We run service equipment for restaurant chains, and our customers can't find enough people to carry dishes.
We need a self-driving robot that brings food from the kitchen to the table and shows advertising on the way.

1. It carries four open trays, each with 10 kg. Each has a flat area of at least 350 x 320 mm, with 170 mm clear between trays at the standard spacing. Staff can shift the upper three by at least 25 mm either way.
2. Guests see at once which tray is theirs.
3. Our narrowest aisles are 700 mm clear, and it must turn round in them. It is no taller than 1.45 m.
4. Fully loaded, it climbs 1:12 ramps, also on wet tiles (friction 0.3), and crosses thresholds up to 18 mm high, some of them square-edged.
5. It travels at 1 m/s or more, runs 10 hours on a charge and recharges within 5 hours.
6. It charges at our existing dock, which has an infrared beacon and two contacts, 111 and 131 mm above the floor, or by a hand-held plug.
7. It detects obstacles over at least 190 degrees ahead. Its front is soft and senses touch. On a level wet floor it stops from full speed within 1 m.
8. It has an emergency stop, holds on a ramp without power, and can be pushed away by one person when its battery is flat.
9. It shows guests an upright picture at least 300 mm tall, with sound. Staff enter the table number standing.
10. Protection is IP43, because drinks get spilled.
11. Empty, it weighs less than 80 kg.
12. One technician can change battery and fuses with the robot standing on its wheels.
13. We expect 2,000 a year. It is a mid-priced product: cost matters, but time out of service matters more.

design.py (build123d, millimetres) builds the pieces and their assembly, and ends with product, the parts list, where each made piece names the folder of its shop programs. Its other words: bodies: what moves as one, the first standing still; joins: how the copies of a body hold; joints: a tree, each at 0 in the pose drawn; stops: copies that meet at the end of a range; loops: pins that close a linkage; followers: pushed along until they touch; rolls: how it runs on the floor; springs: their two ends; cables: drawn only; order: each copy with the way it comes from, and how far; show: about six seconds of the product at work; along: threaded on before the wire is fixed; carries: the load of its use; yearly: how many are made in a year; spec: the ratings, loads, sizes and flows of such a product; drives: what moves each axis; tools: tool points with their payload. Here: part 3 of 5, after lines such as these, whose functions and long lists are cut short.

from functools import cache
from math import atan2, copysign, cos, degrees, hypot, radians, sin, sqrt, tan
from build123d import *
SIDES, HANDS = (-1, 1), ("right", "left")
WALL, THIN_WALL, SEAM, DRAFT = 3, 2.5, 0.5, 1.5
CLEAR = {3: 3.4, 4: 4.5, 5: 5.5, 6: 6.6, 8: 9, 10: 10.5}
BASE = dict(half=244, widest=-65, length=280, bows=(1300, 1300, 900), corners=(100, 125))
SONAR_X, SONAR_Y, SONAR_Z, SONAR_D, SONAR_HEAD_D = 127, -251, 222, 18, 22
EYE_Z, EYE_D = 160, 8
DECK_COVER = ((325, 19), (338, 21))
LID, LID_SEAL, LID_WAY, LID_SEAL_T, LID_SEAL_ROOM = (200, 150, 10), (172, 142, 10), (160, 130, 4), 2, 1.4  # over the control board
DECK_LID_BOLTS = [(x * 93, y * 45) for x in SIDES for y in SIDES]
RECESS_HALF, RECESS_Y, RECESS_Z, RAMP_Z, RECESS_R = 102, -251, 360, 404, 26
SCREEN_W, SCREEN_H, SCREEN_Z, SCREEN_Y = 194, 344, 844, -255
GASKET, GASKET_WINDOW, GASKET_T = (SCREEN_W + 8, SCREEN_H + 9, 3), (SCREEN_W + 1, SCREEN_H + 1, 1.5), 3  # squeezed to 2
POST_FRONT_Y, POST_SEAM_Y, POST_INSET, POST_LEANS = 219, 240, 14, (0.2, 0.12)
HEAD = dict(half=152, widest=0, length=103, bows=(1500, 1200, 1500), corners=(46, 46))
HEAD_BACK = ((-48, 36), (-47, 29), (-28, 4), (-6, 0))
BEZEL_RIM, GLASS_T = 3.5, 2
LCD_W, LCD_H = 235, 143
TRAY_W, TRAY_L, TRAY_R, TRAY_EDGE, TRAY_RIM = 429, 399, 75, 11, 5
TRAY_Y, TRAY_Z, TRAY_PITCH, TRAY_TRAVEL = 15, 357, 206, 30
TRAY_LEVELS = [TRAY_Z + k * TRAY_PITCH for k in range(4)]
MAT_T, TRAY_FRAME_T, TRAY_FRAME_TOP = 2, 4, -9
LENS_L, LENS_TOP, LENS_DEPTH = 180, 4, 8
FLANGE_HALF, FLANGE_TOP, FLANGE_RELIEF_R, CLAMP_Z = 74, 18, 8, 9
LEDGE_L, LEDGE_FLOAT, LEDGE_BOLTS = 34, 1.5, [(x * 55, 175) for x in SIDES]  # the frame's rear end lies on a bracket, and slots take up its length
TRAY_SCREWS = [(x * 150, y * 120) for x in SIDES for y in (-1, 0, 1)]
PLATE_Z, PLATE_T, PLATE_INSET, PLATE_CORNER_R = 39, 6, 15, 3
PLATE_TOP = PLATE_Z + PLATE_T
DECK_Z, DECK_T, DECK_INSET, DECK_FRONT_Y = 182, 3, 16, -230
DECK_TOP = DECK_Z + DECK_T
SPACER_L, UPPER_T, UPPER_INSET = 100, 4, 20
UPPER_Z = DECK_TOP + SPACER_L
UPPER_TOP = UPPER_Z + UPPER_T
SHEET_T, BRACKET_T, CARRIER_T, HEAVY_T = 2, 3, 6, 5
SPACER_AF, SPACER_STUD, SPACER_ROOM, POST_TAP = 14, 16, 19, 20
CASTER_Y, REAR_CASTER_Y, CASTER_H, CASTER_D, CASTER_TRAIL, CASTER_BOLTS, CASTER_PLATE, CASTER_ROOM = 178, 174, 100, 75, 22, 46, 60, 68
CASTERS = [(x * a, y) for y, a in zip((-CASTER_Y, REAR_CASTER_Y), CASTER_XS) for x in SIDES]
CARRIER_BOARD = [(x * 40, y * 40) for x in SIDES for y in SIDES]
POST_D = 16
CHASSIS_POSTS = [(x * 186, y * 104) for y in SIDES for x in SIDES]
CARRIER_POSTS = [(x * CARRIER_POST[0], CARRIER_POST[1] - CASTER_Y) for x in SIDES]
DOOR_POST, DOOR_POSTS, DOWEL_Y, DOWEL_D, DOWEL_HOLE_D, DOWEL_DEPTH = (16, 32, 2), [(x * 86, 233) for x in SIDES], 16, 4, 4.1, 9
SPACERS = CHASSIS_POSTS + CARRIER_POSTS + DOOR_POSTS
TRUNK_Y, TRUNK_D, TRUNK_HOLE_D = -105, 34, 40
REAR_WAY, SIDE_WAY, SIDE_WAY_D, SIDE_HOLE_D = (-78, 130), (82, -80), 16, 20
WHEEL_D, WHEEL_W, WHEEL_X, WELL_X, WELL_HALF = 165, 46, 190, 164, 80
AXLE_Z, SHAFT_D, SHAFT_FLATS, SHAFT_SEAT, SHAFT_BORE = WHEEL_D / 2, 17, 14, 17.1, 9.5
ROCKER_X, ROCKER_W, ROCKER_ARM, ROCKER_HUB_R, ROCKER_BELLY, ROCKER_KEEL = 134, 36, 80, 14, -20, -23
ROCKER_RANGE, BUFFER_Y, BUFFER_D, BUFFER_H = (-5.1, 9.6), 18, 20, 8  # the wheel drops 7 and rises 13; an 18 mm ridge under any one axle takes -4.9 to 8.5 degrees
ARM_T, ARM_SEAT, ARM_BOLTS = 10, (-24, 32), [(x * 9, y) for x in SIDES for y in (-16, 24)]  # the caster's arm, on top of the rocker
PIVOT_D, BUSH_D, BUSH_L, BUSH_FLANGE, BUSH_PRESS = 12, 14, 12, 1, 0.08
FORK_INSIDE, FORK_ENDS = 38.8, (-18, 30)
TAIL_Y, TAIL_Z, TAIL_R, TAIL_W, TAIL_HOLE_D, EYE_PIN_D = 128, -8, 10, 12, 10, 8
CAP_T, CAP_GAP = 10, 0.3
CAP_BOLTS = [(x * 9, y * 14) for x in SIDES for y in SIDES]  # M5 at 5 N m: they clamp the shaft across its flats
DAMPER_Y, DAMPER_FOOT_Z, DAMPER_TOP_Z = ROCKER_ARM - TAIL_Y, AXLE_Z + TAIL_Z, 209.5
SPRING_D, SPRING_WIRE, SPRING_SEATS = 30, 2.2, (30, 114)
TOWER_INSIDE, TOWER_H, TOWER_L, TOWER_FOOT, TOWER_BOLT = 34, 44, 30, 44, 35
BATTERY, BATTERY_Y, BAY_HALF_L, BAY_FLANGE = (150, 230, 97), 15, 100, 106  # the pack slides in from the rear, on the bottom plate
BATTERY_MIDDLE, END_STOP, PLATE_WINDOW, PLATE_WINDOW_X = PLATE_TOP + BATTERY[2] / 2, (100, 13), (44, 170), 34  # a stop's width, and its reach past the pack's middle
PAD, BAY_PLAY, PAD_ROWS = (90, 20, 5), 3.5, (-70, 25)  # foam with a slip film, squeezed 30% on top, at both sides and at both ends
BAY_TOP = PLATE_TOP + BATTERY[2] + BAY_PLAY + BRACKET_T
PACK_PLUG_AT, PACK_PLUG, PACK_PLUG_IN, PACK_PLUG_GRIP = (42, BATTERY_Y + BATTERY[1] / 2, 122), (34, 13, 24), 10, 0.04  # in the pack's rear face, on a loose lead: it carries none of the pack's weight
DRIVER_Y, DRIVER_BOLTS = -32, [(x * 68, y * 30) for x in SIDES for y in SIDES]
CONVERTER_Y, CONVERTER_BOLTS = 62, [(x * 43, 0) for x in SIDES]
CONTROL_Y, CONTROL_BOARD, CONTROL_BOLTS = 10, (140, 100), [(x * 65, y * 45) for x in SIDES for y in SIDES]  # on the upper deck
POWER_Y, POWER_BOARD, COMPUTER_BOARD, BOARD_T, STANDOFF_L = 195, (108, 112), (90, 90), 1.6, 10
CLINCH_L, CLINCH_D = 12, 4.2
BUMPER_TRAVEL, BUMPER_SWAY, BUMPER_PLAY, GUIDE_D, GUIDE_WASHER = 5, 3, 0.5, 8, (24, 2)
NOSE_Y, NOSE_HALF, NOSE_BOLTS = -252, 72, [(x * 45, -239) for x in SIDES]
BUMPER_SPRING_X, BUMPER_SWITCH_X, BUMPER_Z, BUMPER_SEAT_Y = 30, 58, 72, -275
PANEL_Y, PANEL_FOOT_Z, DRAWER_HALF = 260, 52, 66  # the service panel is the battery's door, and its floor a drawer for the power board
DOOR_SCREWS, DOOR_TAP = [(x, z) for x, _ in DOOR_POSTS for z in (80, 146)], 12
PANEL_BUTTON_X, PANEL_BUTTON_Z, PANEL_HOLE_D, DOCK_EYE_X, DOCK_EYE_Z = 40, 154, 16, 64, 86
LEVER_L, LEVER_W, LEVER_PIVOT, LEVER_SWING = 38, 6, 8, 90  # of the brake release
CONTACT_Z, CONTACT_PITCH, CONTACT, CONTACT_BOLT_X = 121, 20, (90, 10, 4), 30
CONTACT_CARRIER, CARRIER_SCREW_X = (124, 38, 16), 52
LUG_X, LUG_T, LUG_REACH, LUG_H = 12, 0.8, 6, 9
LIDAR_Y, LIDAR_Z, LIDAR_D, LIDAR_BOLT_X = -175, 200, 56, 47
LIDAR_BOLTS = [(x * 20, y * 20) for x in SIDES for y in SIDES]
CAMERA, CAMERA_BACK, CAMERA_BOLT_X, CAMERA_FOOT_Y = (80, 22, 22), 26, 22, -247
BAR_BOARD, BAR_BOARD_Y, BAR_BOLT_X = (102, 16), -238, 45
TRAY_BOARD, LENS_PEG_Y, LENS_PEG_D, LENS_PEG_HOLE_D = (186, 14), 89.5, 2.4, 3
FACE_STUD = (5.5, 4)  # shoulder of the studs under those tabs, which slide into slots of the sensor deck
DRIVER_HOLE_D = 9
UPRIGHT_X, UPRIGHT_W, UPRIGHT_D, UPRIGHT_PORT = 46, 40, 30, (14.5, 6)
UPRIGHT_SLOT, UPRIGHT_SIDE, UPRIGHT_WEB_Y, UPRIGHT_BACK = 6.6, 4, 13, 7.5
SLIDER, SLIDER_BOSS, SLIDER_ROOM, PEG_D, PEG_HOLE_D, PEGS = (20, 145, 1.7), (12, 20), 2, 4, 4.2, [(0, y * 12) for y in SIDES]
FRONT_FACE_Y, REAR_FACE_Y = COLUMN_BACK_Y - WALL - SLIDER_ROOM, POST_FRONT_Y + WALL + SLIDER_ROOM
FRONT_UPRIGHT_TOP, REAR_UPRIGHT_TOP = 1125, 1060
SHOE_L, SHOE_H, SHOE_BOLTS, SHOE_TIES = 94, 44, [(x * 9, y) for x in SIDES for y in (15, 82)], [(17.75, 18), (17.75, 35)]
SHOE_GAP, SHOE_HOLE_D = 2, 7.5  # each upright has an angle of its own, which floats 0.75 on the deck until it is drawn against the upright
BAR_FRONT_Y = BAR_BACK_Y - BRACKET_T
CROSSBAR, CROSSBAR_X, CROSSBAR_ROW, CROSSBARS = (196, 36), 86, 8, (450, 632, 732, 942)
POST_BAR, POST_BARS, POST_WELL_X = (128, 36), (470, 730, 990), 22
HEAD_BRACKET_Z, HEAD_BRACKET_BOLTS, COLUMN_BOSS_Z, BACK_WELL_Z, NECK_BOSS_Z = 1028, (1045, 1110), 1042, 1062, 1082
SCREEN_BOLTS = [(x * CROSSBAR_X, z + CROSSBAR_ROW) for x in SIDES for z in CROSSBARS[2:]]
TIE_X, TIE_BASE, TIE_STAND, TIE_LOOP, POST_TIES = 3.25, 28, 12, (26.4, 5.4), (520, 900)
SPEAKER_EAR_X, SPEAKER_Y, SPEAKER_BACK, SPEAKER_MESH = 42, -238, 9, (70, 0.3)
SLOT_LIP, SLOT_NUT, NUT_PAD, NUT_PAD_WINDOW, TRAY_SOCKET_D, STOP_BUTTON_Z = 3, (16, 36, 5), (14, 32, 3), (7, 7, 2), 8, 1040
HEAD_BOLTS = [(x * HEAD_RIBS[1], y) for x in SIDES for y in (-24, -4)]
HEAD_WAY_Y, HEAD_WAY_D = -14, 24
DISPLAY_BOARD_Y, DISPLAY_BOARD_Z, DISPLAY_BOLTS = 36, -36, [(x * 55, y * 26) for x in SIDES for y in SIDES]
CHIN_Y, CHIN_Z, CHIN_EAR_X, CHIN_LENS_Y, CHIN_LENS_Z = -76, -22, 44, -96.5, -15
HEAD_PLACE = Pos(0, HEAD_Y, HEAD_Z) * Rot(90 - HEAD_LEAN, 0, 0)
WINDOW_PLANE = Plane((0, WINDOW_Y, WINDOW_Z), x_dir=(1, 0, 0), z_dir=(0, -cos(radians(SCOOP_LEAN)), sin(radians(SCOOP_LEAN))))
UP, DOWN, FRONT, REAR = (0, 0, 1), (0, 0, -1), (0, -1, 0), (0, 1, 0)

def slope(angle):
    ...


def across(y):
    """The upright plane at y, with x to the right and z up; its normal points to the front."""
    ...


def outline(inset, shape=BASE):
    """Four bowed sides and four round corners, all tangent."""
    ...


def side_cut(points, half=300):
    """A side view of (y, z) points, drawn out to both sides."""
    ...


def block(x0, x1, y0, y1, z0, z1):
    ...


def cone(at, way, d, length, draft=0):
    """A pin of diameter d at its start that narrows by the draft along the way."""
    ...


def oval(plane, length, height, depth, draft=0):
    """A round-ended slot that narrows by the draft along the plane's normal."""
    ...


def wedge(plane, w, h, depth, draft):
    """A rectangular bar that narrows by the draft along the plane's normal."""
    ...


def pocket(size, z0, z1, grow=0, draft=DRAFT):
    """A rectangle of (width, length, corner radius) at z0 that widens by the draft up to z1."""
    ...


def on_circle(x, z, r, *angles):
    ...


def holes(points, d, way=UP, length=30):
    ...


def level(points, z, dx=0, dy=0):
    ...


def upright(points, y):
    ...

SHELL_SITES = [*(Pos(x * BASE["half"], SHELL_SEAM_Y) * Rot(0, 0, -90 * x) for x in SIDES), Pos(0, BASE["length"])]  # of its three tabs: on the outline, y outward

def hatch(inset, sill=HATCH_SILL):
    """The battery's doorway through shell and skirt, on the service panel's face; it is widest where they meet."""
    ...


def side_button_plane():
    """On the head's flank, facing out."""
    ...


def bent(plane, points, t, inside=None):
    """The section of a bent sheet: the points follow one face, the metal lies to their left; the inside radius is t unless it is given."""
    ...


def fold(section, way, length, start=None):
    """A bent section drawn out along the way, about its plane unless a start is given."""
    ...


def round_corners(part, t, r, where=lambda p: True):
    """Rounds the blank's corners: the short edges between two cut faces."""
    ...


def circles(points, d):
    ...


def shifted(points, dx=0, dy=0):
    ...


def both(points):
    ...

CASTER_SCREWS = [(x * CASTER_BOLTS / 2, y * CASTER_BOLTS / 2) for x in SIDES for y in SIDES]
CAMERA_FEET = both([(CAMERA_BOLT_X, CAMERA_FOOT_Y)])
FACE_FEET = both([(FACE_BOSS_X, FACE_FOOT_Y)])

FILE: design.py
@cache
def make_service_panel():
    """Door, drawer and the lip that presses the pack home, in one."""
    lip = PACK_PLUG_AT[1] + BAY_PLAY
    with BuildPart() as part:
        fold(bent(Plane.YZ, [(lip, BATTERY_MIDDLE + END_STOP[1]), (lip, PLATE_TOP), (PANEL_Y, PLATE_TOP), (PANEL_Y, CONTACT_Z)], BRACKET_T), (1, 0, 0), 2 * DRAWER_HALF)
        round_corners(part, BRACKET_T, 4, lambda p: p.Y < POWER_Y)
        extrude(hatch(SEAM, PANEL_FOOT_Z - SEAM), BRACKET_T, dir=FRONT)
        with BuildSketch(across(PANEL_Y)):
            with Locations((0, CONTACT_Z)):
                RectangleRounded(2 * CONTACT_BOLT_X + 20, CONTACT_PITCH + 10, 4)
                with Locations(*both([(CARRIER_SCREW_X, 0)])):
                    Circle(CLEAR[4] / 2)
            with Locations(*both([(DOCK_EYE_X, DOCK_EYE_Z)])):
                Circle(6.1)
            with Locations(*DOOR_SCREWS):
                Circle(CLEAR[5] / 2 + 0.15)
            with Locations(*[(x * PANEL_BUTTON_X, PANEL_BUTTON_Z) for x in (-1, 0, 1)]):
                Circle(PANEL_HOLE_D / 2 + 0.1)
        extrude(amount=BRACKET_T, mode=Mode.SUBTRACT)
        holes(level(CARRIER_BOARD, PLATE_TOP, dy=POWER_Y), CLINCH_D, UP, 8)
    return part.part


@cache
def make_dock_contact():
    with BuildPart() as part:
        with BuildSketch():
            SlotOverall(*CONTACT[:2])
            circles([(LUG_X, 0), *both([(CONTACT_BOLT_X, 0)])], 3)
        extrude(amount=CONTACT[2])
    return part.part


@cache
def make_lidar_bracket():
    high = LIDAR_Z - DECK_TOP - SHEET_T
    half = [(32, high), (32, 0), (LIDAR_BOLT_X + 8, 0)]
    with BuildPart() as part:
        fold(bent(Plane.XZ, [(-x, z) for x, z in half[::-1]] + half, SHEET_T), REAR, 60)
        round_corners(part, SHEET_T, 4)
        holes(level(LIDAR_BOLTS, high), CLEAR[3])
        holes(level(both([(LIDAR_BOLT_X, 0)]), 0), CLEAR[3])
    return part.part


CAMERA_PLANE = WINDOW_PLANE.offset(-CAMERA_BACK)


@cache
def make_camera_bracket():
    back = CAMERA_PLANE.offset(-BRACKET_T)
    top, heel = back.from_local_coords((0, 9)), back.from_local_coords((0, (DECK_TOP - back.origin.Z) / back.y_dir.Z))
    with BuildPart() as part:
        fold(bent(Plane.YZ, [(CAMERA_FOOT_Y - 7, DECK_TOP), (heel.Y, heel.Z), (top.Y, top.Z)], BRACKET_T), (1, 0, 0), 2 * CAMERA_BOLT_X + 18)
        round_corners(part, BRACKET_T, 3)
        holes(level(CAMERA_FEET, DECK_TOP), 3, UP, 8)
        holes([back.from_local_coords((x * CAMERA_BOLT_X, 0)) for x in SIDES], CLEAR[3], back.z_dir, 8)
    return part.part


@cache
def make_upright_shoe():
    half = UPRIGHT_X - UPRIGHT_W / 2
    with BuildPart() as part:
        fold(bent(Plane.XZ, [(SHOE_GAP / 2, 0), (half, 0), (half, SHOE_H)], HEAVY_T), REAR, SHOE_L, 0)
        add(side_cut([(UPRIGHT_D + 6, SHOE_H), (SHOE_L, 18), (SHOE_L, SHOE_H)]), mode=Mode.SUBTRACT)
        holes(level(SHOE_BOLTS[2:], 0), SHOE_HOLE_D, UP, 12)
        holes([(0, UPRIGHT_D - v, z) for v, z in SHOE_TIES], 5, (1, 0, 0), 60)
    return part.part


@cache
def make_mirrored_shoe():
    with BuildPart() as part:
        mirror(make_upright_shoe(), Plane.YZ)
    return part.part


@cache
def make_crossbar():
    with BuildPart() as part:
        with BuildSketch():
            RectangleRounded(*CROSSBAR, 4)
            circles(both([(UPRIGHT_X, 0)]), CLEAR[5])
            circles(both([(CROSSBAR_X, CROSSBAR_ROW)]), CLEAR[4])
            circles(both([(CROSSBAR_X, -CROSSBAR_ROW)]), 3)
        extrude(amount=BRACKET_T)
    return part.part


@cache
def make_post_bar():
    with BuildPart() as part:
        with BuildSketch():
            RectangleRounded(*POST_BAR, 4)
            circles(both([(UPRIGHT_X, 0)]), CLEAR[5])
            circles([(0, CROSSBAR_ROW)], CLEAR[4])
            circles(both([(POST_WELL_X, -CROSSBAR_ROW)]), 3)
        extrude(amount=BRACKET_T)
    return part.part


HEAD_SEAT = Plane(HEAD_PLACE).offset(HEAD_BACK[0][0])


@cache
def make_head_bracket():
    end, knee = HEAD_SEAT.from_local_coords((0, 4)), HEAD_SEAT.from_local_coords((0, (BAR_FRONT_Y - HEAD_SEAT.origin.Y) / HEAD_SEAT.y_dir.Y))
    with BuildPart() as part:
        fold(bent(Plane.YZ, [(end.Y, end.Z), (knee.Y, knee.Z), (BAR_FRONT_Y, HEAD_BRACKET_Z)], BRACKET_T), (1, 0, 0), CROSSBAR[0])
        round_corners(part, BRACKET_T, 4)
        add(oval(Plane(HEAD_SEAT.from_local_coords((0, HEAD_WAY_Y + 15, 1)), (1, 0, 0), HEAD_SEAT.z_dir), HEAD_WAY_D, HEAD_WAY_D + 30, -6), mode=Mode.SUBTRACT)
        holes([HEAD_SEAT.from_local_coords(p) for p in HEAD_BOLTS], CLEAR[4], HEAD_SEAT.z_dir, 8)
        holes(upright(both([(UPRIGHT_X, z) for z in HEAD_BRACKET_BOLTS]), BAR_FRONT_Y), CLEAR[5], REAR)
        holes(upright(both([(CROSSBAR_X, COLUMN_BOSS_Z), (CROSSBAR_X, NECK_BOSS_Z)]), BAR_FRONT_Y), CLEAR[4], REAR)
        holes(upright(both([(CROSSBAR_X, BACK_WELL_Z)]), BAR_FRONT_Y), 3, REAR)
    return part.part


FLANGE_Y, TRAY_LEAD_D = TRAY_L / 2 - SEAM, 7
SLIDER_H, TRAY_FRAME_END = REAR_FACE_Y - TRAY_Y - FLANGE_Y, FLANGE_Y - 2 * TRAY_FRAME_T


def tray_frame_plan():
    with BuildSketch(mode=Mode.PRIVATE) as plan:
        RectangleRounded(TRAY_W - 8, 2 * TRAY_FRAME_END, TRAY_R - 4)
    return plan.face()


@cache
def make_tray_frame():
    z = TRAY_FRAME_TOP - TRAY_FRAME_T
    with BuildPart() as part:
        fold(bent(Plane.YZ, [(-FLANGE_Y, FLANGE_TOP), (-FLANGE_Y, z), (0, z)], TRAY_FRAME_T), (1, 0, 0), 2 * FLANGE_HALF)
        with BuildSketch(Plane.XY.offset(z)):
            add(tray_frame_plan())
            circles(TRAY_SCREWS, 3)
            circles(both([(FLANGE_HALF + FLANGE_RELIEF_R, -TRAY_FRAME_END)]), 2 * FLANGE_RELIEF_R)
            with Locations(*LEDGE_BOLTS):
                SlotCenterToCenter(2 * LEDGE_FLOAT, CLEAR[5], rotation=90, mode=Mode.SUBTRACT)
        extrude(amount=TRAY_FRAME_T)
        round_corners(part, TRAY_FRAME_T, 5, lambda p: p.Z > 0)
        holes([(x * UPRIGHT_X, -FLANGE_Y, CLAMP_Z) for x in SIDES], CLEAR[6], REAR, 10)
        holes([(0, -FLANGE_Y, CLAMP_Z)], TRAY_LEAD_D, REAR, 10)
    return part.part


@cache
def make_tray_bracket():
    z = TRAY_FRAME_TOP - TRAY_FRAME_T - BRACKET_T
    with BuildPart() as part:
        fold(bent(Plane.YZ, [(FLANGE_Y - LEDGE_L, z), (FLANGE_Y, z), (FLANGE_Y, FLANGE_TOP)], BRACKET_T), (1, 0, 0), 2 * FLANGE_HALF)
        round_corners(part, BRACKET_T, 5)
        holes([(x * UPRIGHT_X, FLANGE_Y, CLAMP_Z) for x in SIDES], CLEAR[6], REAR, 10)
        holes(level(LEDGE_BOLTS, z), 5, UP, 10)
    return part.part


@cache
def make_slot_nut():
    with BuildPart() as part:
        with BuildSketch():
            RectangleRounded(*SLOT_NUT[:2], 3)
            circles([(0, 0)], 6)
            circles(PEGS, PEG_HOLE_D)
        extrude(amount=SLOT_NUT[2])
    return part.part

@cache
def make_nut_pad():
    """Squeezed to 2 between the slot nut and the floor of its channel, it keeps the nut at any height without a screw."""
    with BuildPart() as part:
        with BuildSketch():
            RectangleRounded(*NUT_PAD[:2], 2)
            RectangleRounded(*NUT_PAD_WINDOW, mode=Mode.SUBTRACT)
        extrude(amount=NUT_PAD[2])
    return part.part


@cache
def make_deck_lid():
    with BuildPart() as part:
        with BuildSketch():
            RectangleRounded(*LID)
            circles(DECK_LID_BOLTS, CLEAR[3])
        extrude(amount=SHEET_T)
    return part.part


@cache
def make_lid_seal():
    with BuildPart() as part:
        with BuildSketch():
            RectangleRounded(*LID_SEAL)
            RectangleRounded(*LID_WAY, mode=Mode.SUBTRACT)
        extrude(amount=LID_SEAL_T)
    return part.part


@cache
def make_screen_gasket():
    with BuildPart() as part:
        with BuildSketch():
            RectangleRounded(*GASKET)
            RectangleRounded(*GASKET_WINDOW, mode=Mode.SUBTRACT)
        extrude(amount=GASKET_T)
    return part.part


# ---------------------------------------------------------------- extruded, turned and cast pieces

def upright_section():
    """A T-slot for the slot nuts on the face at y = 0, two screw ports, and a thick back for tapping."""
    with BuildSketch(mode=Mode.PRIVATE) as section:
        RectangleRounded(UPRIGHT_W, UPRIGHT_D, 2, align=(Align.CENTER, Align.MIN))
        Rectangle(UPRIGHT_SLOT, 8, mode=Mode.SUBTRACT)
        with Locations((0, SLOT_LIP + 3.5)):
            RectangleRounded(SLOT_NUT[0] + 1, 7, 0.5, mode=Mode.SUBTRACT)
        with Locations((0, UPRIGHT_WEB_Y)):
            RectangleRounded(UPRIGHT_W - 2 * UPRIGHT_SIDE, UPRIGHT_D - UPRIGHT_BACK - UPRIGHT_WEB_Y, 1.5, align=(Align.CENTER, Align.MIN), mode=Mode.SUBTRACT)
        circles(both([UPRIGHT_PORT]), 5)
    return section.sketch


def upright_bar(top, bolts):
    with BuildPart() as part:
        extrude(upright_section(), top - UPPER_TOP, dir=UP)
        holes(level(both([UPRIGHT_PORT]), 0), 6, UP, 2 * POST_TAP)
        holes([(0, v, z) for v, z in SHOE_TIES], CLEAR[5], (1, 0, 0), UPRIGHT_W + 2)
        holes([(0, UPRIGHT_D, z - UPPER_TOP) for z in bolts], 5, REAR, 2 * UPRIGHT_BACK + 2)
    return part.part


@cache
def make_front_upright():
    return upright_bar(FRONT_UPRIGHT_TOP, CROSSBARS + HEAD_BRACKET_BOLTS)


@cache
def make_rear_upright():
    return upright_bar(REAR_UPRIGHT_TOP, POST_BARS)


def turned(profile):
    """Revolves (radius, height) points about z, inside a builder."""
    revolve(Face(Wire.make_polygon([(r, 0, z) for r, z in profile])), Axis.Z)


TAP_DRILL_D, TAP_DRILL_DEPTH, RELIEF = 6.8, POST_TAP + 5, 2.5


def m8_socket(z, way):
    """Profile points of a tapped M8 hole, from its point out to the face at z."""
    r = TAP_DRILL_D / 2
    return [(x, z - way * d) for x, d in ((0, TAP_DRILL_DEPTH + r * slope(31)), (r, TAP_DRILL_DEPTH), (r, POST_TAP), (4, POST_TAP), (4, 0.3), (4.3, 0))]


def post(length):
    r = POST_D / 2
    with BuildPart() as part:
        turned([*m8_socket(0, -1), (r - 0.5, 0), (r, 0.5), (r, length - 0.5), (r - 0.5, length), *m8_socket(length, 1)[::-1]])
    return part.part


CHASSIS_POST_L, CARRIER_POST_L = DECK_Z - PLATE_TOP, DECK_Z - CASTER_H - CARRIER_T


@cache
def make_chassis_post():
    return post(CHASSIS_POST_L)


@cache
def make_carrier_post():
    return post(CARRIER_POST_L)


DOOR_POST_FACE = PANEL_Y - BRACKET_T - DOOR_POSTS[0][1]


@cache
def make_door_post():
    """Carries the rear of the sensor deck; the service panel is screwed to its rear face."""
    with BuildPart() as part:
        with BuildSketch():
            with Locations((0, DOOR_POST_FACE)):
                RectangleRounded(*DOOR_POST, align=(Align.CENTER, Align.MAX))
        extrude(amount=CHASSIS_POST_L)
        ends, face = [(0, 0, 0), (0, 0, CHASSIS_POST_L)], [(0, DOOR_POST_FACE, z - PLATE_TOP) for _, z in DOOR_SCREWS[:2]]
        holes(ends, 8, UP, 2 * POST_TAP)
        holes(ends, TAP_DRILL_D, UP, 2 * TAP_DRILL_DEPTH)
        holes(face, 5, REAR, 2 * DOOR_TAP)
        holes(face, CAP_DRILL_D, REAR, 2 * (DOOR_TAP + 3))
        holes([(0, DOWEL_Y, 0)], DOWEL_D, UP, 2 * DOWEL_DEPTH)
    return part.part


def hexagon(af, z0, z1):
    return Solid.extrude(Face(Wire.make_polygon([(x, y, z0) for x, y in on_circle(0, 0, af / sqrt(3), *range(0, 360, 60))])), (0, 0, z1 - z0))


@cache
def make_deck_spacer():
    with BuildPart() as part:
        turned([(0, -SPACER_STUD), (3.1, -SPACER_STUD), (4, 0.9 - SPACER_STUD), (4, -RELIEF), (3.1, -RELIEF), (3.1, 0), (9, 0), (9, SPACER_L), *m8_socket(SPACER_L, 1)[::-1]])
        add(hexagon(SPACER_AF, -SPACER_STUD, SPACER_L), mode=Mode.INTERSECT)
    return part.part


PIN_AF, PIN_HEAD, PIN_SHANK, PIN_L, PIN_D = 17, 5, FORK_INSIDE + 2 * HEAVY_T - 0.2, 65, PIVOT_D - 0.04


@cache
def make_pivot_pin():
    r = PIN_D / 2
    with BuildPart() as part:
        turned([(0, -PIN_L), (4, -PIN_L), (5, 1 - PIN_L), (5, -PIN_SHANK - RELIEF), (4, -PIN_SHANK - RELIEF), (4, -PIN_SHANK), (r - 0.5, -PIN_SHANK), (r, 0.5 - PIN_SHANK), (r, 0), (11, 0), (11, PIN_HEAD), (0, PIN_HEAD)])
        add(hexagon(PIN_AF, -PIN_L, PIN_HEAD), mode=Mode.INTERSECT)
    return part.part


PAD_Z, PAD_FROM, BLOCK_END, CAP_TAP, CAP_DRILL_D = SHAFT_FLATS / 2 - CAP_GAP, ROCKER_ARM - 25, ROCKER_ARM + 25, 14, 4.2
ARM_Z, CAST_STOCK = CASTER_H - AXLE_Z, 1.6


@cache
def rocker_casting():
    """Parted at x = 0; the origin lies on the pivot, and y points to the drive wheel."""
    top, seat, half = PAD_Z + CAST_STOCK, ARM_Z + CAST_STOCK, ROCKER_W / 2
    with BuildPart() as part:
        with BuildSketch(Plane.YZ) as arm:
            keel = [(PAD_FROM - 5, ROCKER_KEEL), (ROCKER_ARM + 10, ROCKER_KEEL)]  # over the buffer and under the shaft
            back = [(BLOCK_END, top), (PAD_FROM - 4, top), (ARM_SEAT[1], seat), (ARM_SEAT[0], seat)]
            Polygon((ARM_SEAT[0], -ROCKER_HUB_R), (0, -ROCKER_HUB_R), *keel, (BLOCK_END, ROCKER_BELLY), *back, align=None)
            ends = arm.vertices().group_by(Axis.X)
            fillet(ends[0] + ends[-1], 3)
        extrude(amount=half, both=True, taper=DRAFT)
        with BuildSketch(Plane.YZ):
            Polygon((BLOCK_END - 12, ROCKER_BELLY + 1), (TAIL_Y, TAIL_Z - 8), (TAIL_Y, TAIL_Z + 8), (BLOCK_END - 12, top - 4), align=None)
            with Locations((TAIL_Y, TAIL_Z)):
                Circle(TAIL_R)
        extrude(amount=TAIL_W / 2, both=True, taper=DRAFT)
        for x in SIDES:
            add([cone((x * half, 0, 0), (-x, 0, 0), BUSH_D - 2, half, 2.5), cone((x * half, 0, 0), (-x, 0, 0), BUSH_D + 1, 2, 45)], mode=Mode.SUBTRACT)
    return part.part


@cache
def make_rocker():
    with BuildPart() as part:
        add(rocker_casting())
        add(block(-20, 20, PAD_FROM, BLOCK_END + 1, PAD_Z, 20), mode=Mode.SUBTRACT)
        add(block(-20, 20, ROCKER_ARM - SHAFT_SEAT / 2, ROCKER_ARM + SHAFT_SEAT / 2, -SHAFT_FLATS / 2, 20), mode=Mode.SUBTRACT)  # seat of the motor's shaft
        add(block(-20, 20, ARM_SEAT[0] - 1, PAD_FROM, ARM_Z, 20), mode=Mode.SUBTRACT)  # seat of the caster's arm
        bolts = level(CAP_BOLTS, PAD_Z, dy=ROCKER_ARM) + level(ARM_BOLTS, ARM_Z)
        holes(bolts, 5, UP, 2 * CAP_TAP)
        holes(bolts, CAP_DRILL_D, UP, 84)
        holes([(0, 0, 0)], BUSH_D, (1, 0, 0), 50)
        holes([(0, TAIL_Y, TAIL_Z)], TAIL_HOLE_D, (1, 0, 0), 20)
    return part.part


def slider(places, socket=False):
    """z points from the upright's face to the tray. It hangs in its slot nuts by pegs; its blade shuts the cover's slots, and the tray is clamped on its bosses."""
    with BuildPart() as part:
        add(pocket((2 * max(places) + SLIDER[0], SLIDER[1], 3), 0, SLIDER[2], draft=-3))
        for x in places:
            add(oval(Plane((x, 0, SLIDER[2])), *SLIDER_BOSS, SLIDER_H - SLIDER[2], DRAFT))
            add([cone(at, DOWN, PEG_D, SLOT_LIP + SLOT_NUT[2] - 0.5, 1) for at in level(PEGS, 0, x)])
            add(cone((x, 0, 0), UP, CLEAR[6], SLIDER_H, -2), mode=Mode.SUBTRACT)
        if socket:
            add(cone((0, 0, 0), UP, SLIDER_BOSS[0], SLIDER_ROOM + WALL, DRAFT))
            add(cone((0, 0, 0), UP, TRAY_SOCKET_D + 0.2, SLIDER_H, -2), mode=Mode.SUBTRACT)
        blade = part.faces().filter_by(Plane.XY).filter_by_position(Axis.Z, 1, SLIDER_ROOM)[0]
        fillet([edge for root in blade.inner_wires() for edge in root.edges()], 0.8)
    return part.part


@cache
def make_slider():
    return slider([0])


@cache
def make_twin_slider():
    """Spans both front uprights, and carries the tray's socket between them."""
    return slider([x * UPRIGHT_X for x in SIDES], socket=True)


BUMPER_SPRING = dict(wire=1, outer=11.5, active_coils=7, free_length=28, fitted_length=NOSE_Y - BUMPER_SEAT_Y)


def coil(outer, wire, length):
    with BuildPart() as part:
        turned([(outer / 2 - wire, 0), (outer / 2, 0), (outer / 2, length), (outer / 2 - wire, length)])
    return part.part


@cache
def make_bumper_spring():
    return coil(BUMPER_SPRING["outer"], BUMPER_SPRING["wire"], BUMPER_SPRING["fitted_length"])


# ---------------------------------------------------------------- circuit boards, bare

def bare_board(size, bolts, d=3.2):
    with BuildPart() as part:
        with BuildSketch():
            Rectangle(*size)
            circles(bolts, d)
        extrude(amount=BOARD_T)
    return part.part


@cache
def make_power_board():
    return bare_board(POWER_BOARD, CARRIER_BOARD)


@cache
def make_control_board():
    return bare_board(CONTROL_BOARD, CONTROL_BOLTS)


@cache
def make_bar_board():
    return bare_board(BAR_BOARD, both([(BAR_BOLT_X, 0)]))


@cache
def make_tray_board():
    return bare_board(TRAY_BOARD, both([(LENS_PEG_Y, 0)]), LENS_PEG_HOLE_D)


# ---------------------------------------------------------------- bought units, to their outside sizes

def lathed(*profile):
    with BuildPart() as part:
        turned(profile)
    return part.part


MOTOR_BEARINGS, RIM_R, SHAFT_SHOULDER = (-21, 8), 70, ROCKER_X + ROCKER_W / 2 - WHEEL_X
SHAFT_END = SHAFT_SHOULDER - ROCKER_W - 2


@cache
def make_motor_stator():  # z runs outward along the axle
    r = SHAFT_D / 2
    with BuildPart() as part:
        with BuildSketch(Plane.XY.offset(-10)):  # 27 wound teeth
            Circle(60)
            Circle(38, mode=Mode.SUBTRACT)
            with PolarLocations(54, 27):
                Rectangle(16, 2.5, mode=Mode.SUBTRACT)
        extrude(amount=22)
        turned([(SHAFT_BORE / 2, SHAFT_END), (r, SHAFT_END), (r, SHAFT_SHOULDER), (11, SHAFT_SHOULDER), (11, -24), (r, -24), (r, -11), (11, -11), (11, -4), (39, -4), (39, 0), (11, 0), (11, 8), (r, 8), (r, 18), (0, 18), (0, -8), (SHAFT_BORE / 2, -8)])
        add([block(x * SHAFT_FLATS / 2 + min(0, 5 * x), x * SHAFT_FLATS / 2 + max(0, 5 * x), -10, 10, SHAFT_END, SHAFT_SHOULDER) for x in SIDES], mode=Mode.SUBTRACT)
    return part.part


@cache
def make_motor_rotor():  # drum, magnet ring, both end covers and the brake's friction ring
    w = WHEEL_W / 2
    return lathed((0, w), (RIM_R - 4, w), (RIM_R, w - 2), (RIM_R, 2 - w), (RIM_R - 4, -w), (9, -w), (9, -21.5), (15, -21.5), (15, -21), (17.5, -21), (17.5, -11), (22, -11), (22, -19), (64, -19), (64, -11), (60.6, -11),
                  (60.6, 13), (64, 13), (64, 19), (37, 19), (37, 17), (22, 17), (22, 8), (17.5, 8), (17.5, 18), (15, 18), (15, 19), (0, 19))


@cache
def make_motor_brake():
    return lathed((23, 0), (37, 0), (37, 13), (34, 13), (34, 14), (37, 14), (37, 16.7), (23, 16.7))


@cache
def make_motor_bearing():  # 6003-2RS
    r = SHAFT_D / 2 + 0.02
    return lathed((r, 0.02), (11.4, 0.02), (11.4, 0.6), (14.6, 0.6), (14.6, 0), (17.5, 0), (17.5, 10), (14.6, 10), (14.6, 9.4), (11.4, 9.4), (11.4, 9.98), (r, 9.98))


@cache
def make_tyre():
    with BuildPart() as part:
        turned([(RIM_R, 1 - WHEEL_W / 2), (WHEEL_D / 2, 1 - WHEEL_W / 2), (WHEEL_D / 2, WHEEL_W / 2 - 1), (RIM_R, WHEEL_W / 2 - 1)])
        fillet([e for e in part.edges().filter_by(GeomType.CIRCLE) if e.radius > RIM_R + 1], 8)
    return part.part


@cache
def make_caster_plate():  # the origin lies on the floor
    with BuildPart() as part:
        with BuildSketch(Plane.XY.offset(CASTER_H - 4)):
            RectangleRounded(CASTER_PLATE, CASTER_PLATE, 6)
            circles(CASTER_SCREWS, CLEAR[6])
        extrude(amount=4)
        turned([(0, CASTER_H - 4), (24, CASTER_H - 4), (24, 90), (6, 90), (6, 86), (11, 86), (11, 83), (0, 83)])
    return part.part


@cache
def make_caster_fork():
    with BuildPart() as part:
        with BuildSketch(Plane.YZ):
            Polygon((-20, 80), (22, 80), (CASTER_TRAIL + 12, CASTER_D / 2), (CASTER_TRAIL - 12, CASTER_D / 2), align=None)
            with Locations((CASTER_TRAIL, CASTER_D / 2)):
                Circle(12)
                Circle(5.05, mode=Mode.SUBTRACT)
        extrude(amount=5, both=True)
        turned([(0, 78), (24, 78), (26, 80), (26, 89.98), (6.05, 89.98), (6.05, 86.05), (11.5, 86.05), (11.5, 82.5), (0, 82.5)])
    return part.part


@cache
def make_caster_wheel():  # twin wheels on one axle
    r = CASTER_D / 2
    half = [(5, 5.2), (9, 5.2), (9, 7), (r, 7), (r, 25), (r - 9, 25), (r - 11, 22), (10, 22), (8, 25), (0, 25)]
    with BuildPart() as part:
        turned([(x, -z) for x, z in half[::-1]] + half)
        fillet([e for e in part.edges().filter_by(GeomType.CIRCLE) if e.radius > r - 1], 4)
    return part.part


DAMPER_L, DAMPER_TUBE, BUMP_STROKE, CLEVIS_W = DAMPER_TOP_Z - DAMPER_FOOT_Z, 78, 21.5, 25
TOWER_W = TOWER_INSIDE + 2 * BRACKET_T


@cache
def make_damper_body():  # the origin lies in its lower eye
    seat, r = SPRING_SEATS[0], SPRING_D / 2
    with BuildPart() as part:
        with BuildSketch(Plane.YZ):
            Circle(9)
            Rectangle(18, 20, align=(Align.CENTER, Align.MIN))
            Circle(4.1, mode=Mode.SUBTRACT)
        extrude(amount=CLEVIS_W / 2, both=True)
        add(block(-TAIL_W / 2 - 0.2, TAIL_W / 2 + 0.2, -10, 10, -10, 16), mode=Mode.SUBTRACT)
        turned([(0, 19), (9, 19), (9, seat - 3), (r + 1, seat - 3), (r + 1, seat), (11.4, seat), (11.4, seat + 4), (9, seat + 4), (9, DAMPER_TUBE), (3.03, DAMPER_TUBE), (3.03, 24), (0, 24)])
    return part.part


@cache
def make_damper_rod():  # with its rubber bump stop, spring seat and eye
    seat, r = SPRING_SEATS[1], SPRING_D / 2
    with BuildPart() as part:
        turned([(0, 53), (3, 53), (3, DAMPER_TUBE + BUMP_STROKE), (8, DAMPER_TUBE + BUMP_STROKE), (8, seat - 4), (11.4, seat - 4), (11.4, seat), (r, seat), (r, seat + 3), (5, seat + 3), (5, DAMPER_L - 5), (0, DAMPER_L - 5)])
        add([cone((-7, 0, DAMPER_L), (1, 0, 0), 18, 14), cone((0.2 - TOWER_INSIDE / 2, 0, DAMPER_L), (1, 0, 0), 12, TOWER_INSIDE - 0.4)])
        holes([(0, 0, DAMPER_L)], 8.1, (1, 0, 0), 40)
    return part.part


@cache
def make_damper_spring():
    return coil(SPRING_D, SPRING_WIRE, SPRING_SEATS[1] - SPRING_SEATS[0])


@cache
def make_bush():  # ISO 3547 flanged bush 12 x 14 x 12
    r, outside = PIVOT_D / 2 + 0.02, (BUSH_D + BUSH_PRESS) / 2
    return lathed((r, BUSH_FLANGE), (10, BUSH_FLANGE), (10, 0), (outside, 0), (outside, BUSH_FLANGE - BUSH_L), (r, BUSH_FLANGE - BUSH_L))


@cache
def make_tail_bush():  # ISO 3547 bush 8 x 10 x 12
    r, outside = EYE_PIN_D / 2 + 0.02, (TAIL_HOLE_D + BUSH_PRESS) / 2
    return lathed((r, -TAIL_W / 2), (outside, -TAIL_W / 2), (outside, TAIL_W / 2), (r, TAIL_W / 2))


@cache
def shoulder_screw(length):  # ISO 7379, 8 with M6
    r = EYE_PIN_D / 2 - 0.01
    with BuildPart() as part:
        turned([(0, 5.5), (6.5, 5.5), (6.5, 0), (r, 0), (r, 0.3 - length), (r - 0.3, -length), (3, -length), (3, -length - 11), (0, -length - 11)])
        add(hexagon(4, 2.2, 5.5), mode=Mode.SUBTRACT)
    return part.part


@cache
def make_buffer():
    return lathed((0, -6), (3, -6), (3, 0), (BUFFER_D / 2, 0), (BUFFER_D / 2, BUFFER_H), (0, BUFFER_H))


def case(size, r, flange=None, bolts=(), d=CLEAR[3], sockets=()):
    """A boxed unit, on a bolting flange if it has one."""
    with BuildPart() as part:
        with BuildSketch():
            RectangleRounded(*size[:2], r)
        extrude(amount=size[2])
        if flange:
            with BuildSketch():
                RectangleRounded(*flange[:2], 3)
                circles(bolts, d)
            extrude(amount=flange[2])
        for socket in sockets:
            add(block(*socket), mode=Mode.SUBTRACT)
    return part.part


@cache
def make_battery():  # 7 x 7 cells of size 21700 and 5 Ah stand in six rows under the protection board
    (x, _, z), (w, high, _), end = PACK_PLUG_AT, PACK_PLUG, BATTERY[1] / 2
    return case(BATTERY, 6, sockets=[(x - w / 2, x + w / 2, end - PACK_PLUG_IN, end, z - PLATE_TOP - high / 2, z - PLATE_TOP + high / 2)])


@cache
def make_battery_plug():  # right-angled; z points out of the pack
    w, high, length = PACK_PLUG
    with BuildPart() as part:
        add([case((w + 2, high + 2, length), 2), wedge(Plane.XY, w + PACK_PLUG_GRIP, high + PACK_PLUG_GRIP, -PACK_PLUG_IN, 0)])
        chamfer(part.edges().group_by(Axis.Z)[0], 1)
    return part.part


@cache
def make_motor_driver():
    return case((120, 96, 26), 2, (150, 96, 3), DRIVER_BOLTS, sockets=[(-61, -54, -18, 18, 8, 20), (54, 61, -18, 18, 8, 20), (40, 56, 42, 49, 8, 20), (-20, 20, -49, -42, 8, 20)])


@cache
def make_converter():
    return case((72, 60, 24), 2, (98, 60, 3), CONVERTER_BOLTS, sockets=[(x - 2, x + 2, -31, 31, 18, 25) for x in range(-28, 29, 8)])


@cache
def make_computer():  # carrier board, module, heat sink and fan
    with BuildPart() as part:
        add(case((64, 64, 30), 2, (*COMPUTER_BOARD, BOARD_T), CARRIER_BOARD, 3.2))
        add([block(-30, 30, 33, 45, BOARD_T, 16), block(-30, 30, -45, -35, BOARD_T, 10)])
        add(cone((0, 0, 22), UP, 56, 8) - cone((0, 0, 22), UP, 22, 8), mode=Mode.SUBTRACT)
    return part.part


@cache
def make_lidar():
    with BuildPart() as part:
        add(case((60, 60, 28), 6, sockets=[(-6, 6, 26, 31, 6, 14)]))
        turned([(0, 28), (LIDAR_D / 2, 28), (LIDAR_D / 2, 56), (LIDAR_D / 2 - 4, 60), (0, 60)])
        holes(level(LIDAR_BOLTS, 0), 3, UP, 12)
    return part.part


@cache
def make_lidar_seal():  # V-ring: it grips the lidar's fixed dome, and its lip lies on the collar
    r = LIDAR_D / 2
    return lathed((r - 0.8, 2.5), (r - 0.8, 7), (r + 3.5, 7), (r + 4.3, 3.5), (r + 2, 2.8), (r + 4.3, 0.4), (r + 4.3, -0.3), (r + 3.3, -0.3))


@cache
def make_depth_camera():
    with BuildPart() as part:
        add(oval(Plane.XY, *CAMERA))
        holes([(x, 0, CAMERA[2]) for x in (-25, 0, 25)], 9, UP, 2)
        holes([(x * CAMERA_BOLT_X, 0, 0) for x in SIDES], 3, UP, 12)
    return part.part


@cache
def make_chin_camera():
    """In the head's frame. It looks along -y, 36 degrees ahead of plumb: a field of 58 degrees takes in the floor from 0.15 to 2.4 m ahead of the bumper."""
    with BuildPart() as part:
        add(block(-35, 35, CHIN_LENS_Y, CHIN_LENS_Y + 12, CHIN_LENS_Z - 5.5, CHIN_LENS_Z + 5.5))
        holes([(x, CHIN_LENS_Y, CHIN_LENS_Z) for x in (-22, 0, 22)], 4, REAR, 1)
        with BuildSketch(Plane((0, CHIN_Y - 4, CHIN_Z))):
            RectangleRounded(2 * CHIN_EAR_X + 10, 16, 2)
            circles(both([(CHIN_EAR_X, 4)]), 3.2)
        extrude(amount=BOARD_T)
    return part.part


@cache
def make_colour_camera():
    return lathed((0, -0.6), (2.5, -0.6), (2.5, 0), (EYE_D / 2 - 0.05, 0), (EYE_D / 2 - 0.05, -8), (8, -8), (8, -14), (0, -14))


@cache
def make_sonar():
    r = SONAR_HEAD_D / 2 - 0.5
    return lathed((0, 4), (6.5, 4), (6.5, 3), (7.5, 3), (7.5, 4.5), (r - 1, 4.5), (r, 3), (r, 0), (SONAR_D / 2, 0), (SONAR_D / 2, -18), (0, -18))


@cache
def make_advertising_screen():
    """z points out of the glass."""
    depth = BAR_FRONT_Y - SCREEN_Y
    mounts = shifted(SCREEN_BOLTS, dy=-SCREEN_Z)
    with BuildPart() as part:
        for w, h, z0, z1 in ((SCREEN_W, SCREEN_H, -5, 0), (SCREEN_W + 7, SCREEN_H + 9, -12, -5), (150, 170, 4 - depth, -12)):
            with BuildSketch(Plane.XY.offset(z0)):
                RectangleRounded(w, h, 1.5)
            extrude(amount=z1 - z0)
        add([cone((x, y, -12), DOWN, 10, depth - 12) for x, y in mounts])
        holes(level(mounts, -depth), 4, UP, 20)
    return part.part


@cache
def make_touchscreen():
    with BuildPart() as part:
        extrude(outline(BEZEL_RIM + 0.4, HEAD), GLASS_T, dir=DOWN)
        add(block(-LCD_W / 2, LCD_W / 2, -LCD_H / 2, LCD_H / 2, -8, -GLASS_T))
    return part.part


@cache
def make_display_board():
    with BuildPart() as part:
        add(case((44, 40, 10), 1, (120, 62, BOARD_T), DISPLAY_BOLTS, 3.2))
        add(block(-45, 45, -31, -23, BOARD_T, 8))
    return part.part


@cache
def make_antenna():
    return case((12, 40, 0.8), 1)


@cache
def make_speaker():  # z points to the grille
    front = SPEAKER_Y - RECESS_Y - WALL - SPEAKER_MESH[1]
    with BuildPart() as part:
        turned([(0, front - 6), (8, front - 8), (30, front - 1), (31, front), (34, front), (34, -2), (18, -5), (18, -SPEAKER_BACK), (0, -SPEAKER_BACK)])
        with BuildSketch():
            SlotOverall(2 * SPEAKER_EAR_X + 12, 12)
            circles(both([(SPEAKER_EAR_X, 0)]), 3.2)
        extrude(amount=-2)
    return part.part


@cache
def make_speaker_mesh():
    d, t = SPEAKER_MESH
    return lathed((0, 0), (d / 2, 0), (d / 2, t), (0, t))


def panel_part(d, depth, *face):
    """A threaded barrel behind the panel's face at z = 0, and what stands in front of it."""
    return lathed((0, -depth), (d / 2, -depth), (d / 2, 0), (d / 2 + 1.5, 0), *face)


@cache
def make_push_switch():
    return panel_part(PANEL_HOLE_D, 26, (9.5, 1), (8, 2), (6.5, 2), (6.5, 3), (0, 3))


@cache
def make_brake_release():  # the barrel holds the switch and a balance bar, from which the two cables unhook when the panel is drawn
    with BuildPart() as part:
        add([panel_part(PANEL_HOLE_D, 26, (9.5, 2), (0, 2)), block(-4, 4, -6, 6, 2, LEVER_PIVOT + 4)])
        add(block(-4, 4, -LEVER_W / 2 - 0.1, LEVER_W / 2 + 0.1, 2, LEVER_PIVOT + 4), mode=Mode.SUBTRACT)
        add(cone((0, -6, LEVER_PIVOT), REAR, 3, 12))
    return part.part


@cache
def make_release_lever():  # flat on the panel the brakes work; swung out, its cam passes centre and holds them off
    flank = LEVER_PIVOT - 2
    with BuildPart() as part:
        with BuildSketch(Plane((0, 0, LEVER_PIVOT), (1, 0, 0), FRONT)):
            Polygon((-flank, 5), (-flank, 2), (2, -3), (5, -flank), (8.5, -flank), (8.5, -1), (LEVER_L, 1), (LEVER_L, 4), (6, 5), align=None)
            Circle(4.5)
            Circle(1.53, mode=Mode.SUBTRACT)
        extrude(amount=LEVER_W / 2, both=True)
    return part.part


@cache
def make_charge_socket():
    return panel_part(PANEL_HOLE_D, 18, (9.5, 2), (7.5, 2), (7.5, 7), (6, 7), (6, -6), (0, -6))


@cache
def make_service_socket():
    return panel_part(12, 16, (7.5, 3), (4.5, 3), (4.5, -5), (0, -5))


@cache
def make_dock_eye():
    return panel_part(12, 16, (7.5, 2), (5, 2), (3, 4), (0, 4))


@cache
def make_side_button():
    return panel_part(12, 16, (7.5, 4), (6.5, 5.5), (0, 5.5))


@cache
def make_stop_button():
    return lathed((0, -32), (10.5, -32), (10.5, -14), (11, -14), (11, 0), (14.5, 0), (14.5, 3), (9, 3), (9, 6), (16, 6), (16, 11), (11, 14), (0, 14))


PLUNGER_TIP = 25.3


@cache
def make_bumper_switch():
    return lathed((0, -18), (5, -18), (5, 0), (7, 0), (7, 12), (2.05, 12), (2.05, 9), (3.1, 9), (3.1, 1), (0, 1))


@cache
def make_switch_plunger():
    return lathed((0, 7), (3, 7), (3, 9), (2, 9), (2, PLUNGER_TIP - 1), (1, PLUNGER_TIP), (0, PLUNGER_TIP))


@cache
def make_tray_socket():  # fitted from behind, with its lead on
    r, nose = TRAY_SOCKET_D / 2, SLIDER_H - SEAM
    return lathed((0, -10), (r + 2, -10), (r + 2, 0), (r, 0), (r, nose), (2.75, nose), (2.75, 2), (0, 2))


@cache
def make_tray_plug():  # right-angled, moulded on the tray's lead
    seat = SLIDER_H + TRAY_FRAME_T
    return lathed((0, 2), (2.75, 2), (2.75, seat), (4.5, seat), (4.5, seat + 8), (0, seat + 8))


def grommet(bore, hole, t):
    a, r = bore / 2, hole / 2
    return lathed((a, -1), (r + 1, -1), (r + 1, 0), (r, 0), (r, t), (r + 1.5, t), (r + 1.5, t + 1), (a, t + 1))


@cache
def make_side_grommet():
    return grommet(SIDE_WAY_D, SIDE_HOLE_D, DECK_T)


@cache
def make_deck_grommet():
    return grommet(TRUNK_D, TRUNK_HOLE_D, DECK_T)


@cache
def make_blanking_plug():
    r = DRIVER_HOLE_D / 2
    return lathed((0, 1.2), (r + 0.5, 1.2), (r + 1.5, 0.5), (r + 1.5, 0), (r, 0), (r, -WALL), (r + 0.7, -WALL), (r - 0.7, -WALL - 2), (r - 2, -WALL - 2), (r - 2, 0), (0, 0))


@cache
def make_cable_tie():  # drawn tight round the flat bundle, on its adhesive mount
    w, h = TIE_LOOP
    with BuildPart() as part:
        add([case((TIE_BASE, TIE_BASE, 2), 3), block(-6, 6, -4, 4, 2, TIE_STAND - h / 2 - 0.5), oval(Plane((0, 1.8, TIE_STAND), (1, 0, 0), FRONT), w + 2, h + 2, 3.6)])
        add(oval(Plane((0, 5, TIE_STAND), (1, 0, 0), FRONT), w, h, 10), mode=Mode.SUBTRACT)
    return part.part


@cache
def make_ring_lug():
    with BuildPart() as part:
        add([cone((0, 0, 0), UP, 6.4, LUG_T), block(2, LUG_REACH, -1.8, 1.8, 0, LUG_T), cone((LUG_REACH, 0, 0), UP, 4, LUG_H)])
        holes([(0, 0, 0)], 3.2, UP, 4)
        holes([(LUG_REACH, 0, LUG_H)], 2.4, UP, 12)
    return part.part


@cache
def make_guide_pin():  # DIN 923 shoulder screw, M6 x 5
    return lathed((0, 3.1), (6.5, 3.1), (6.5, 0), (GUIDE_D / 2, 0), (GUIDE_D / 2, -5), (3, -5), (3, -14), (0, -14))


@cache
def make_face_stud():  # DIN 923 shoulder screw, M4 x 4
    d, length = FACE_STUD
    return lathed((0, 2.4), (4.25, 2.4), (4.25, 0), (d / 2, 0), (d / 2, -length), (2, -length), (2, -length - 6), (0, -length - 6))


@cache
def make_guide_washer():  # ISO 7093, size 8
    d, t = GUIDE_WASHER
    return lathed((4.2, 0), (d / 2, 0), (d / 2, t), (4.2, t))


@cache
def make_standoff():
    with BuildPart() as part:
        add([hexagon(5.5, 0, STANDOFF_L), cone((0, 0, 0), DOWN, 3, 4)])
        holes([(0, 0, STANDOFF_L)], 3, UP, 13)
    return part.part


@cache
def nut(d, af, high):
    with BuildPart() as part:
        add(hexagon(af, 0, high))
        holes([(0, 0, 0)], d, UP, 2 * high)
    return part.part


HEADS = {"ISO4762": {5: (8.5, 5), 6: (10, 6), 8: (13, 8)}, "ISO7380": {3: (5.7, 1.65), 4: (7.6, 2.2), 5: (9.5, 2.75), 6: (10.5, 3.3)}, "ISO7045": {3: (5.6, 2.4)}, "TAPPING": {2.9: (5.5, 2.4), 4.2: (8, 3.5)}}


@cache
def fastener(name):
    """A standard screw, nut or washer by its designation."""
    kind, size = name.split()
    d, *length = [float(v) for v in size.lstrip("M").split("x")]
    if kind == "ISO7040":
        return nut(d, *{5: (8, 6.2), 6: (10, 7), 8: (13, 9.2), 10: (16, 11.4)}[d])
    if kind == "ISO2338":
        return lathed((0, 0), (0.4 * d, 0), (d / 2, 0.1 * d), (d / 2, length[0] - 0.1 * d), (0.4 * d, length[0]), (0, length[0]))
    if kind == "STANDOFF":
        return lathed((d / 2, 0), (CLINCH_D / 2, 0), (CLINCH_D / 2, length[0]), (d / 2, length[0]))
    if kind == "ISO7089":
        bore, outside, t = {6: (6.4, 12, 1.6), 10: (10.5, 20, 2)}[d]
        return lathed((bore / 2, 0), (outside / 2, 0), (outside / 2, t), (bore / 2, t))
    (across_head, high), tip = HEADS[kind][d], -length[0]
    r = across_head / 2
    point = [(0.1 * d, tip), (d / 2, tip + 0.8 * d)] if kind == "TAPPING" else [(0.4 * d, tip), (d / 2, tip + 0.1 * d)]
    crown = [(r, high * 0.9), (r * 0.9, high)] if kind == "ISO4762" else [(r, high * 0.3), (r * 0.8, high * 0.7), (r * 0.5, high)]
    with BuildPart() as part:
        turned([(0, tip), *point, (d / 2, 0), (r, 0), *crown, (0, high)])
        add(hexagon(d * 0.6, high * 0.4, high), mode=Mode.SUBTRACT)
    return part.part


# ---------------------------------------------------------------- where each copy stands

def facing(point, way, x_dir=None):
    return Plane(point, x_dir=x_dir, z_dir=way).location


def seated(points, way, frame=Location()):
    return [frame * facing(p, way) for p in points]


def on_front(x, y, z):
    return facing((x, y, z), FRONT, (1, 0, 0))


HERE = [Location()]
PIVOTS = [Pos(x * ROCKER_X, ROCKER_ARM, AXLE_Z) * Rot(0, 0, 180) for x in SIDES]
WHEELS = [facing((x * WHEEL_X, 0, AXLE_Z), (x, 0, 0), UP) for x in SIDES]
DAMPERS = [Pos(x * ROCKER_X, DAMPER_Y, DAMPER_FOOT_Z) for x in SIDES]
TRAYS = [Pos(0, TRAY_Y, z) for z in TRAY_LEVELS]
LENSES = [tray * facing((x * (TRAY_W / 2 - LENS_DEPTH), 0, TRAY_FRAME_TOP), (x, 0, 0), (0, x, 0)) for tray in TRAYS for x in SIDES]

CLAMPS = [tray * facing((x * UPRIGHT_X, y * FLANGE_Y, CLAMP_Z), (0, -y, 0), (1, 0, 0)) for tray in TRAYS for y in SIDES for x in SIDES]
SLOT_NUTS = [clamp * Pos(0, 0, -SLIDER_H - SLOT_LIP - SLOT_NUT[2]) for clamp in CLAMPS]
SLIDERS = [clamp * Pos(0, 0, -SLIDER_H) for k, clamp in enumerate(CLAMPS) if k < 2 or k % 4 > 1]  # the upper trays have a twin slider in front
TRAY_SOCKETS = [facing((0, FRONT_FACE_Y, z + CLAMP_Z), REAR, (1, 0, 0)) for z in TRAY_LEVELS]
DOCK_EYES = [facing((x * DOCK_EYE_X, PANEL_Y, DOCK_EYE_Z), REAR) for x in SIDES]
CONTACT_FRAME = facing((0, PANEL_Y, CONTACT_Z), REAR, (1, 0, 0))
PANEL_HOLES = [facing((x * PANEL_BUTTON_X, PANEL_Y, PANEL_BUTTON_Z), REAR, (1, 0, 0)) for x in (-1, 0, 1)]
BUMPER_SWITCHES = [on_front(x * BUMPER_SWITCH_X, NOSE_Y, BUMPER_Z) for x in SIDES]
STOP_BUTTON = facing((0, BASE["length"] - POST_INSET, STOP_BUTTON_Z), REAR)
SIDE_BUTTON = HEAD_PLACE * side_button_plane().location
LUGS = [CONTACT_FRAME * facing((LUG_X, y * CONTACT_PITCH / 2, CONTACT_CARRIER[2]), DOWN, (1, 0, 0)) for y in SIDES]
CASTER_POINTS, WING_TOP = [p for x, y in CASTERS for p in shifted(CASTER_SCREWS, x, y)], CASTER_H + CARRIER_T
TROUGH_Z, POWER_Z, CONTROL_Z = PLATE_TOP + CARRIER_T + STANDOFF_L, PLATE_TOP + CLINCH_L, UPPER_TOP + STANDOFF_L
STANDOFFS = level(CARRIER_BOARD, TROUGH_Z, dy=-CASTER_Y) + level(CONTROL_BOLTS, CONTROL_Z, dy=CONTROL_Y)
BATTERY_PADS = [*(facing((0, y, BAY_TOP - BRACKET_T), DOWN, (1, 0, 0)) for y in PAD_ROWS), *(facing((x * (BATTERY[0] / 2 + BAY_PLAY), BATTERY_Y, BATTERY_MIDDLE), (-x, 0, 0), REAR) for x in SIDES),
                *(facing((0, BATTERY_Y + y * (BATTERY[1] / 2 + BAY_PLAY), BATTERY_MIDDLE), (0, -y, 0), (1, 0, 0)) for y in SIDES)]
POST_BACK_Y = REAR_FACE_Y + UPRIGHT_D + BRACKET_T
CAP_Z, DECK_LID_Z, POST_TIE = SHAFT_FLATS / 2, DECK_COVER[1][0] - SHEET_T, (UPRIGHT_W / 2 - UPRIGHT_X, REAR_FACE_Y + UPRIGHT_D / 2)


def behind(place, t):
    return place * Pos(0, 0, -t) * Rot(180, 0, 0)


def outward(x, y, z, way=1):
    """One place on each side, facing away from the centre line (or toward it)."""
    return [facing((s * x, y, z), (s * way, 0, 0)) for s in SIDES]


PLACES = {
    "Bottom plate": [Pos(0, 0, PLATE_Z)], "Caster carrier": [Pos(0, -CASTER_Y, PLATE_TOP)], "Sensor deck": [Pos(0, 0, DECK_Z)], "Upper deck": [Pos(0, 0, UPPER_Z)],
    "Chassis post": seated(level(CHASSIS_POSTS, PLATE_TOP), UP), "Carrier post": seated(level(CARRIER_POSTS, WING_TOP), UP), "Deck spacer": seated(level(SPACERS, DECK_TOP), UP),
    "Caster plate": [Pos(x, y) for x, y in CASTERS], "Caster fork": [Pos(x, y) for x, y in CASTERS],
    "Caster wheel": [facing((x, y + CASTER_TRAIL, CASTER_D / 2), (1, 0, 0)) for x, y in CASTERS],
    "Door post": [Pos(x, y, PLATE_TOP) for x, y in DOOR_POSTS], "Shell tab": SHELL_SITES, "Face stud": seated(level(FACE_FEET, DECK_TOP - FACE_STUD[1]), DOWN),
    "Rocker fork": [Pos(0, 0, PLATE_TOP - AXLE_Z) * pivot for pivot in PIVOTS], "Rocker": PIVOTS, "Caster arm": [PIVOTS[0] * Pos(0, 0, ARM_Z), PIVOTS[1] * Pos(0, 0, ARM_Z + ARM_T) * Rot(0, 180, 0)],
    "Bush": [pivot * facing((x * ROCKER_W / 2, 0, 0), (x, 0, 0)) for pivot in PIVOTS for x in SIDES],
    "Pivot pin": outward(ROCKER_X + FORK_INSIDE / 2 + HEAVY_T, ROCKER_ARM, AXLE_Z), "Axle cap": [pivot * Pos(0, ROCKER_ARM, CAP_Z) for pivot in PIVOTS],
    "Motor stator": WHEELS, "Motor rotor": WHEELS, "Motor brake": WHEELS, "Tyre": WHEELS, "Motor bearing": [wheel * Pos(0, 0, z) for wheel in WHEELS for z in MOTOR_BEARINGS],
    "Damper body": DAMPERS, "Damper rod": DAMPERS, "Damper spring": [damper * Pos(0, 0, SPRING_SEATS[0]) for damper in DAMPERS],
    "Tail bush": outward(ROCKER_X, DAMPER_Y, DAMPER_FOOT_Z), "Clevis bolt": outward(ROCKER_X + CLEVIS_W / 2, DAMPER_Y, DAMPER_FOOT_Z), "Tower bolt": outward(ROCKER_X + TOWER_W / 2, DAMPER_Y, DAMPER_TOP_Z),
    "Damper tower": [Pos(x * ROCKER_X, DAMPER_Y, DECK_TOP) for x in SIDES], "Buffer": [Pos(x * ROCKER_X, BUFFER_Y, PLATE_TOP) for x in SIDES],
    "Battery bay": [Pos(0, 0, PLATE_TOP)], "Battery": [Pos(0, BATTERY_Y, PLATE_TOP)], "Battery plug": [facing(PACK_PLUG_AT, REAR, (1, 0, 0))], "Battery pad": BATTERY_PADS,
    "Motor driver": [Pos(0, DRIVER_Y, BAY_TOP)], "Converter": [Pos(0, CONVERTER_Y, BAY_TOP)],
    "Computer": [Pos(0, -CASTER_Y, TROUGH_Z)], "Power board": [Pos(0, POWER_Y, POWER_Z)], "Control board": [Pos(0, CONTROL_Y, CONTROL_Z)],
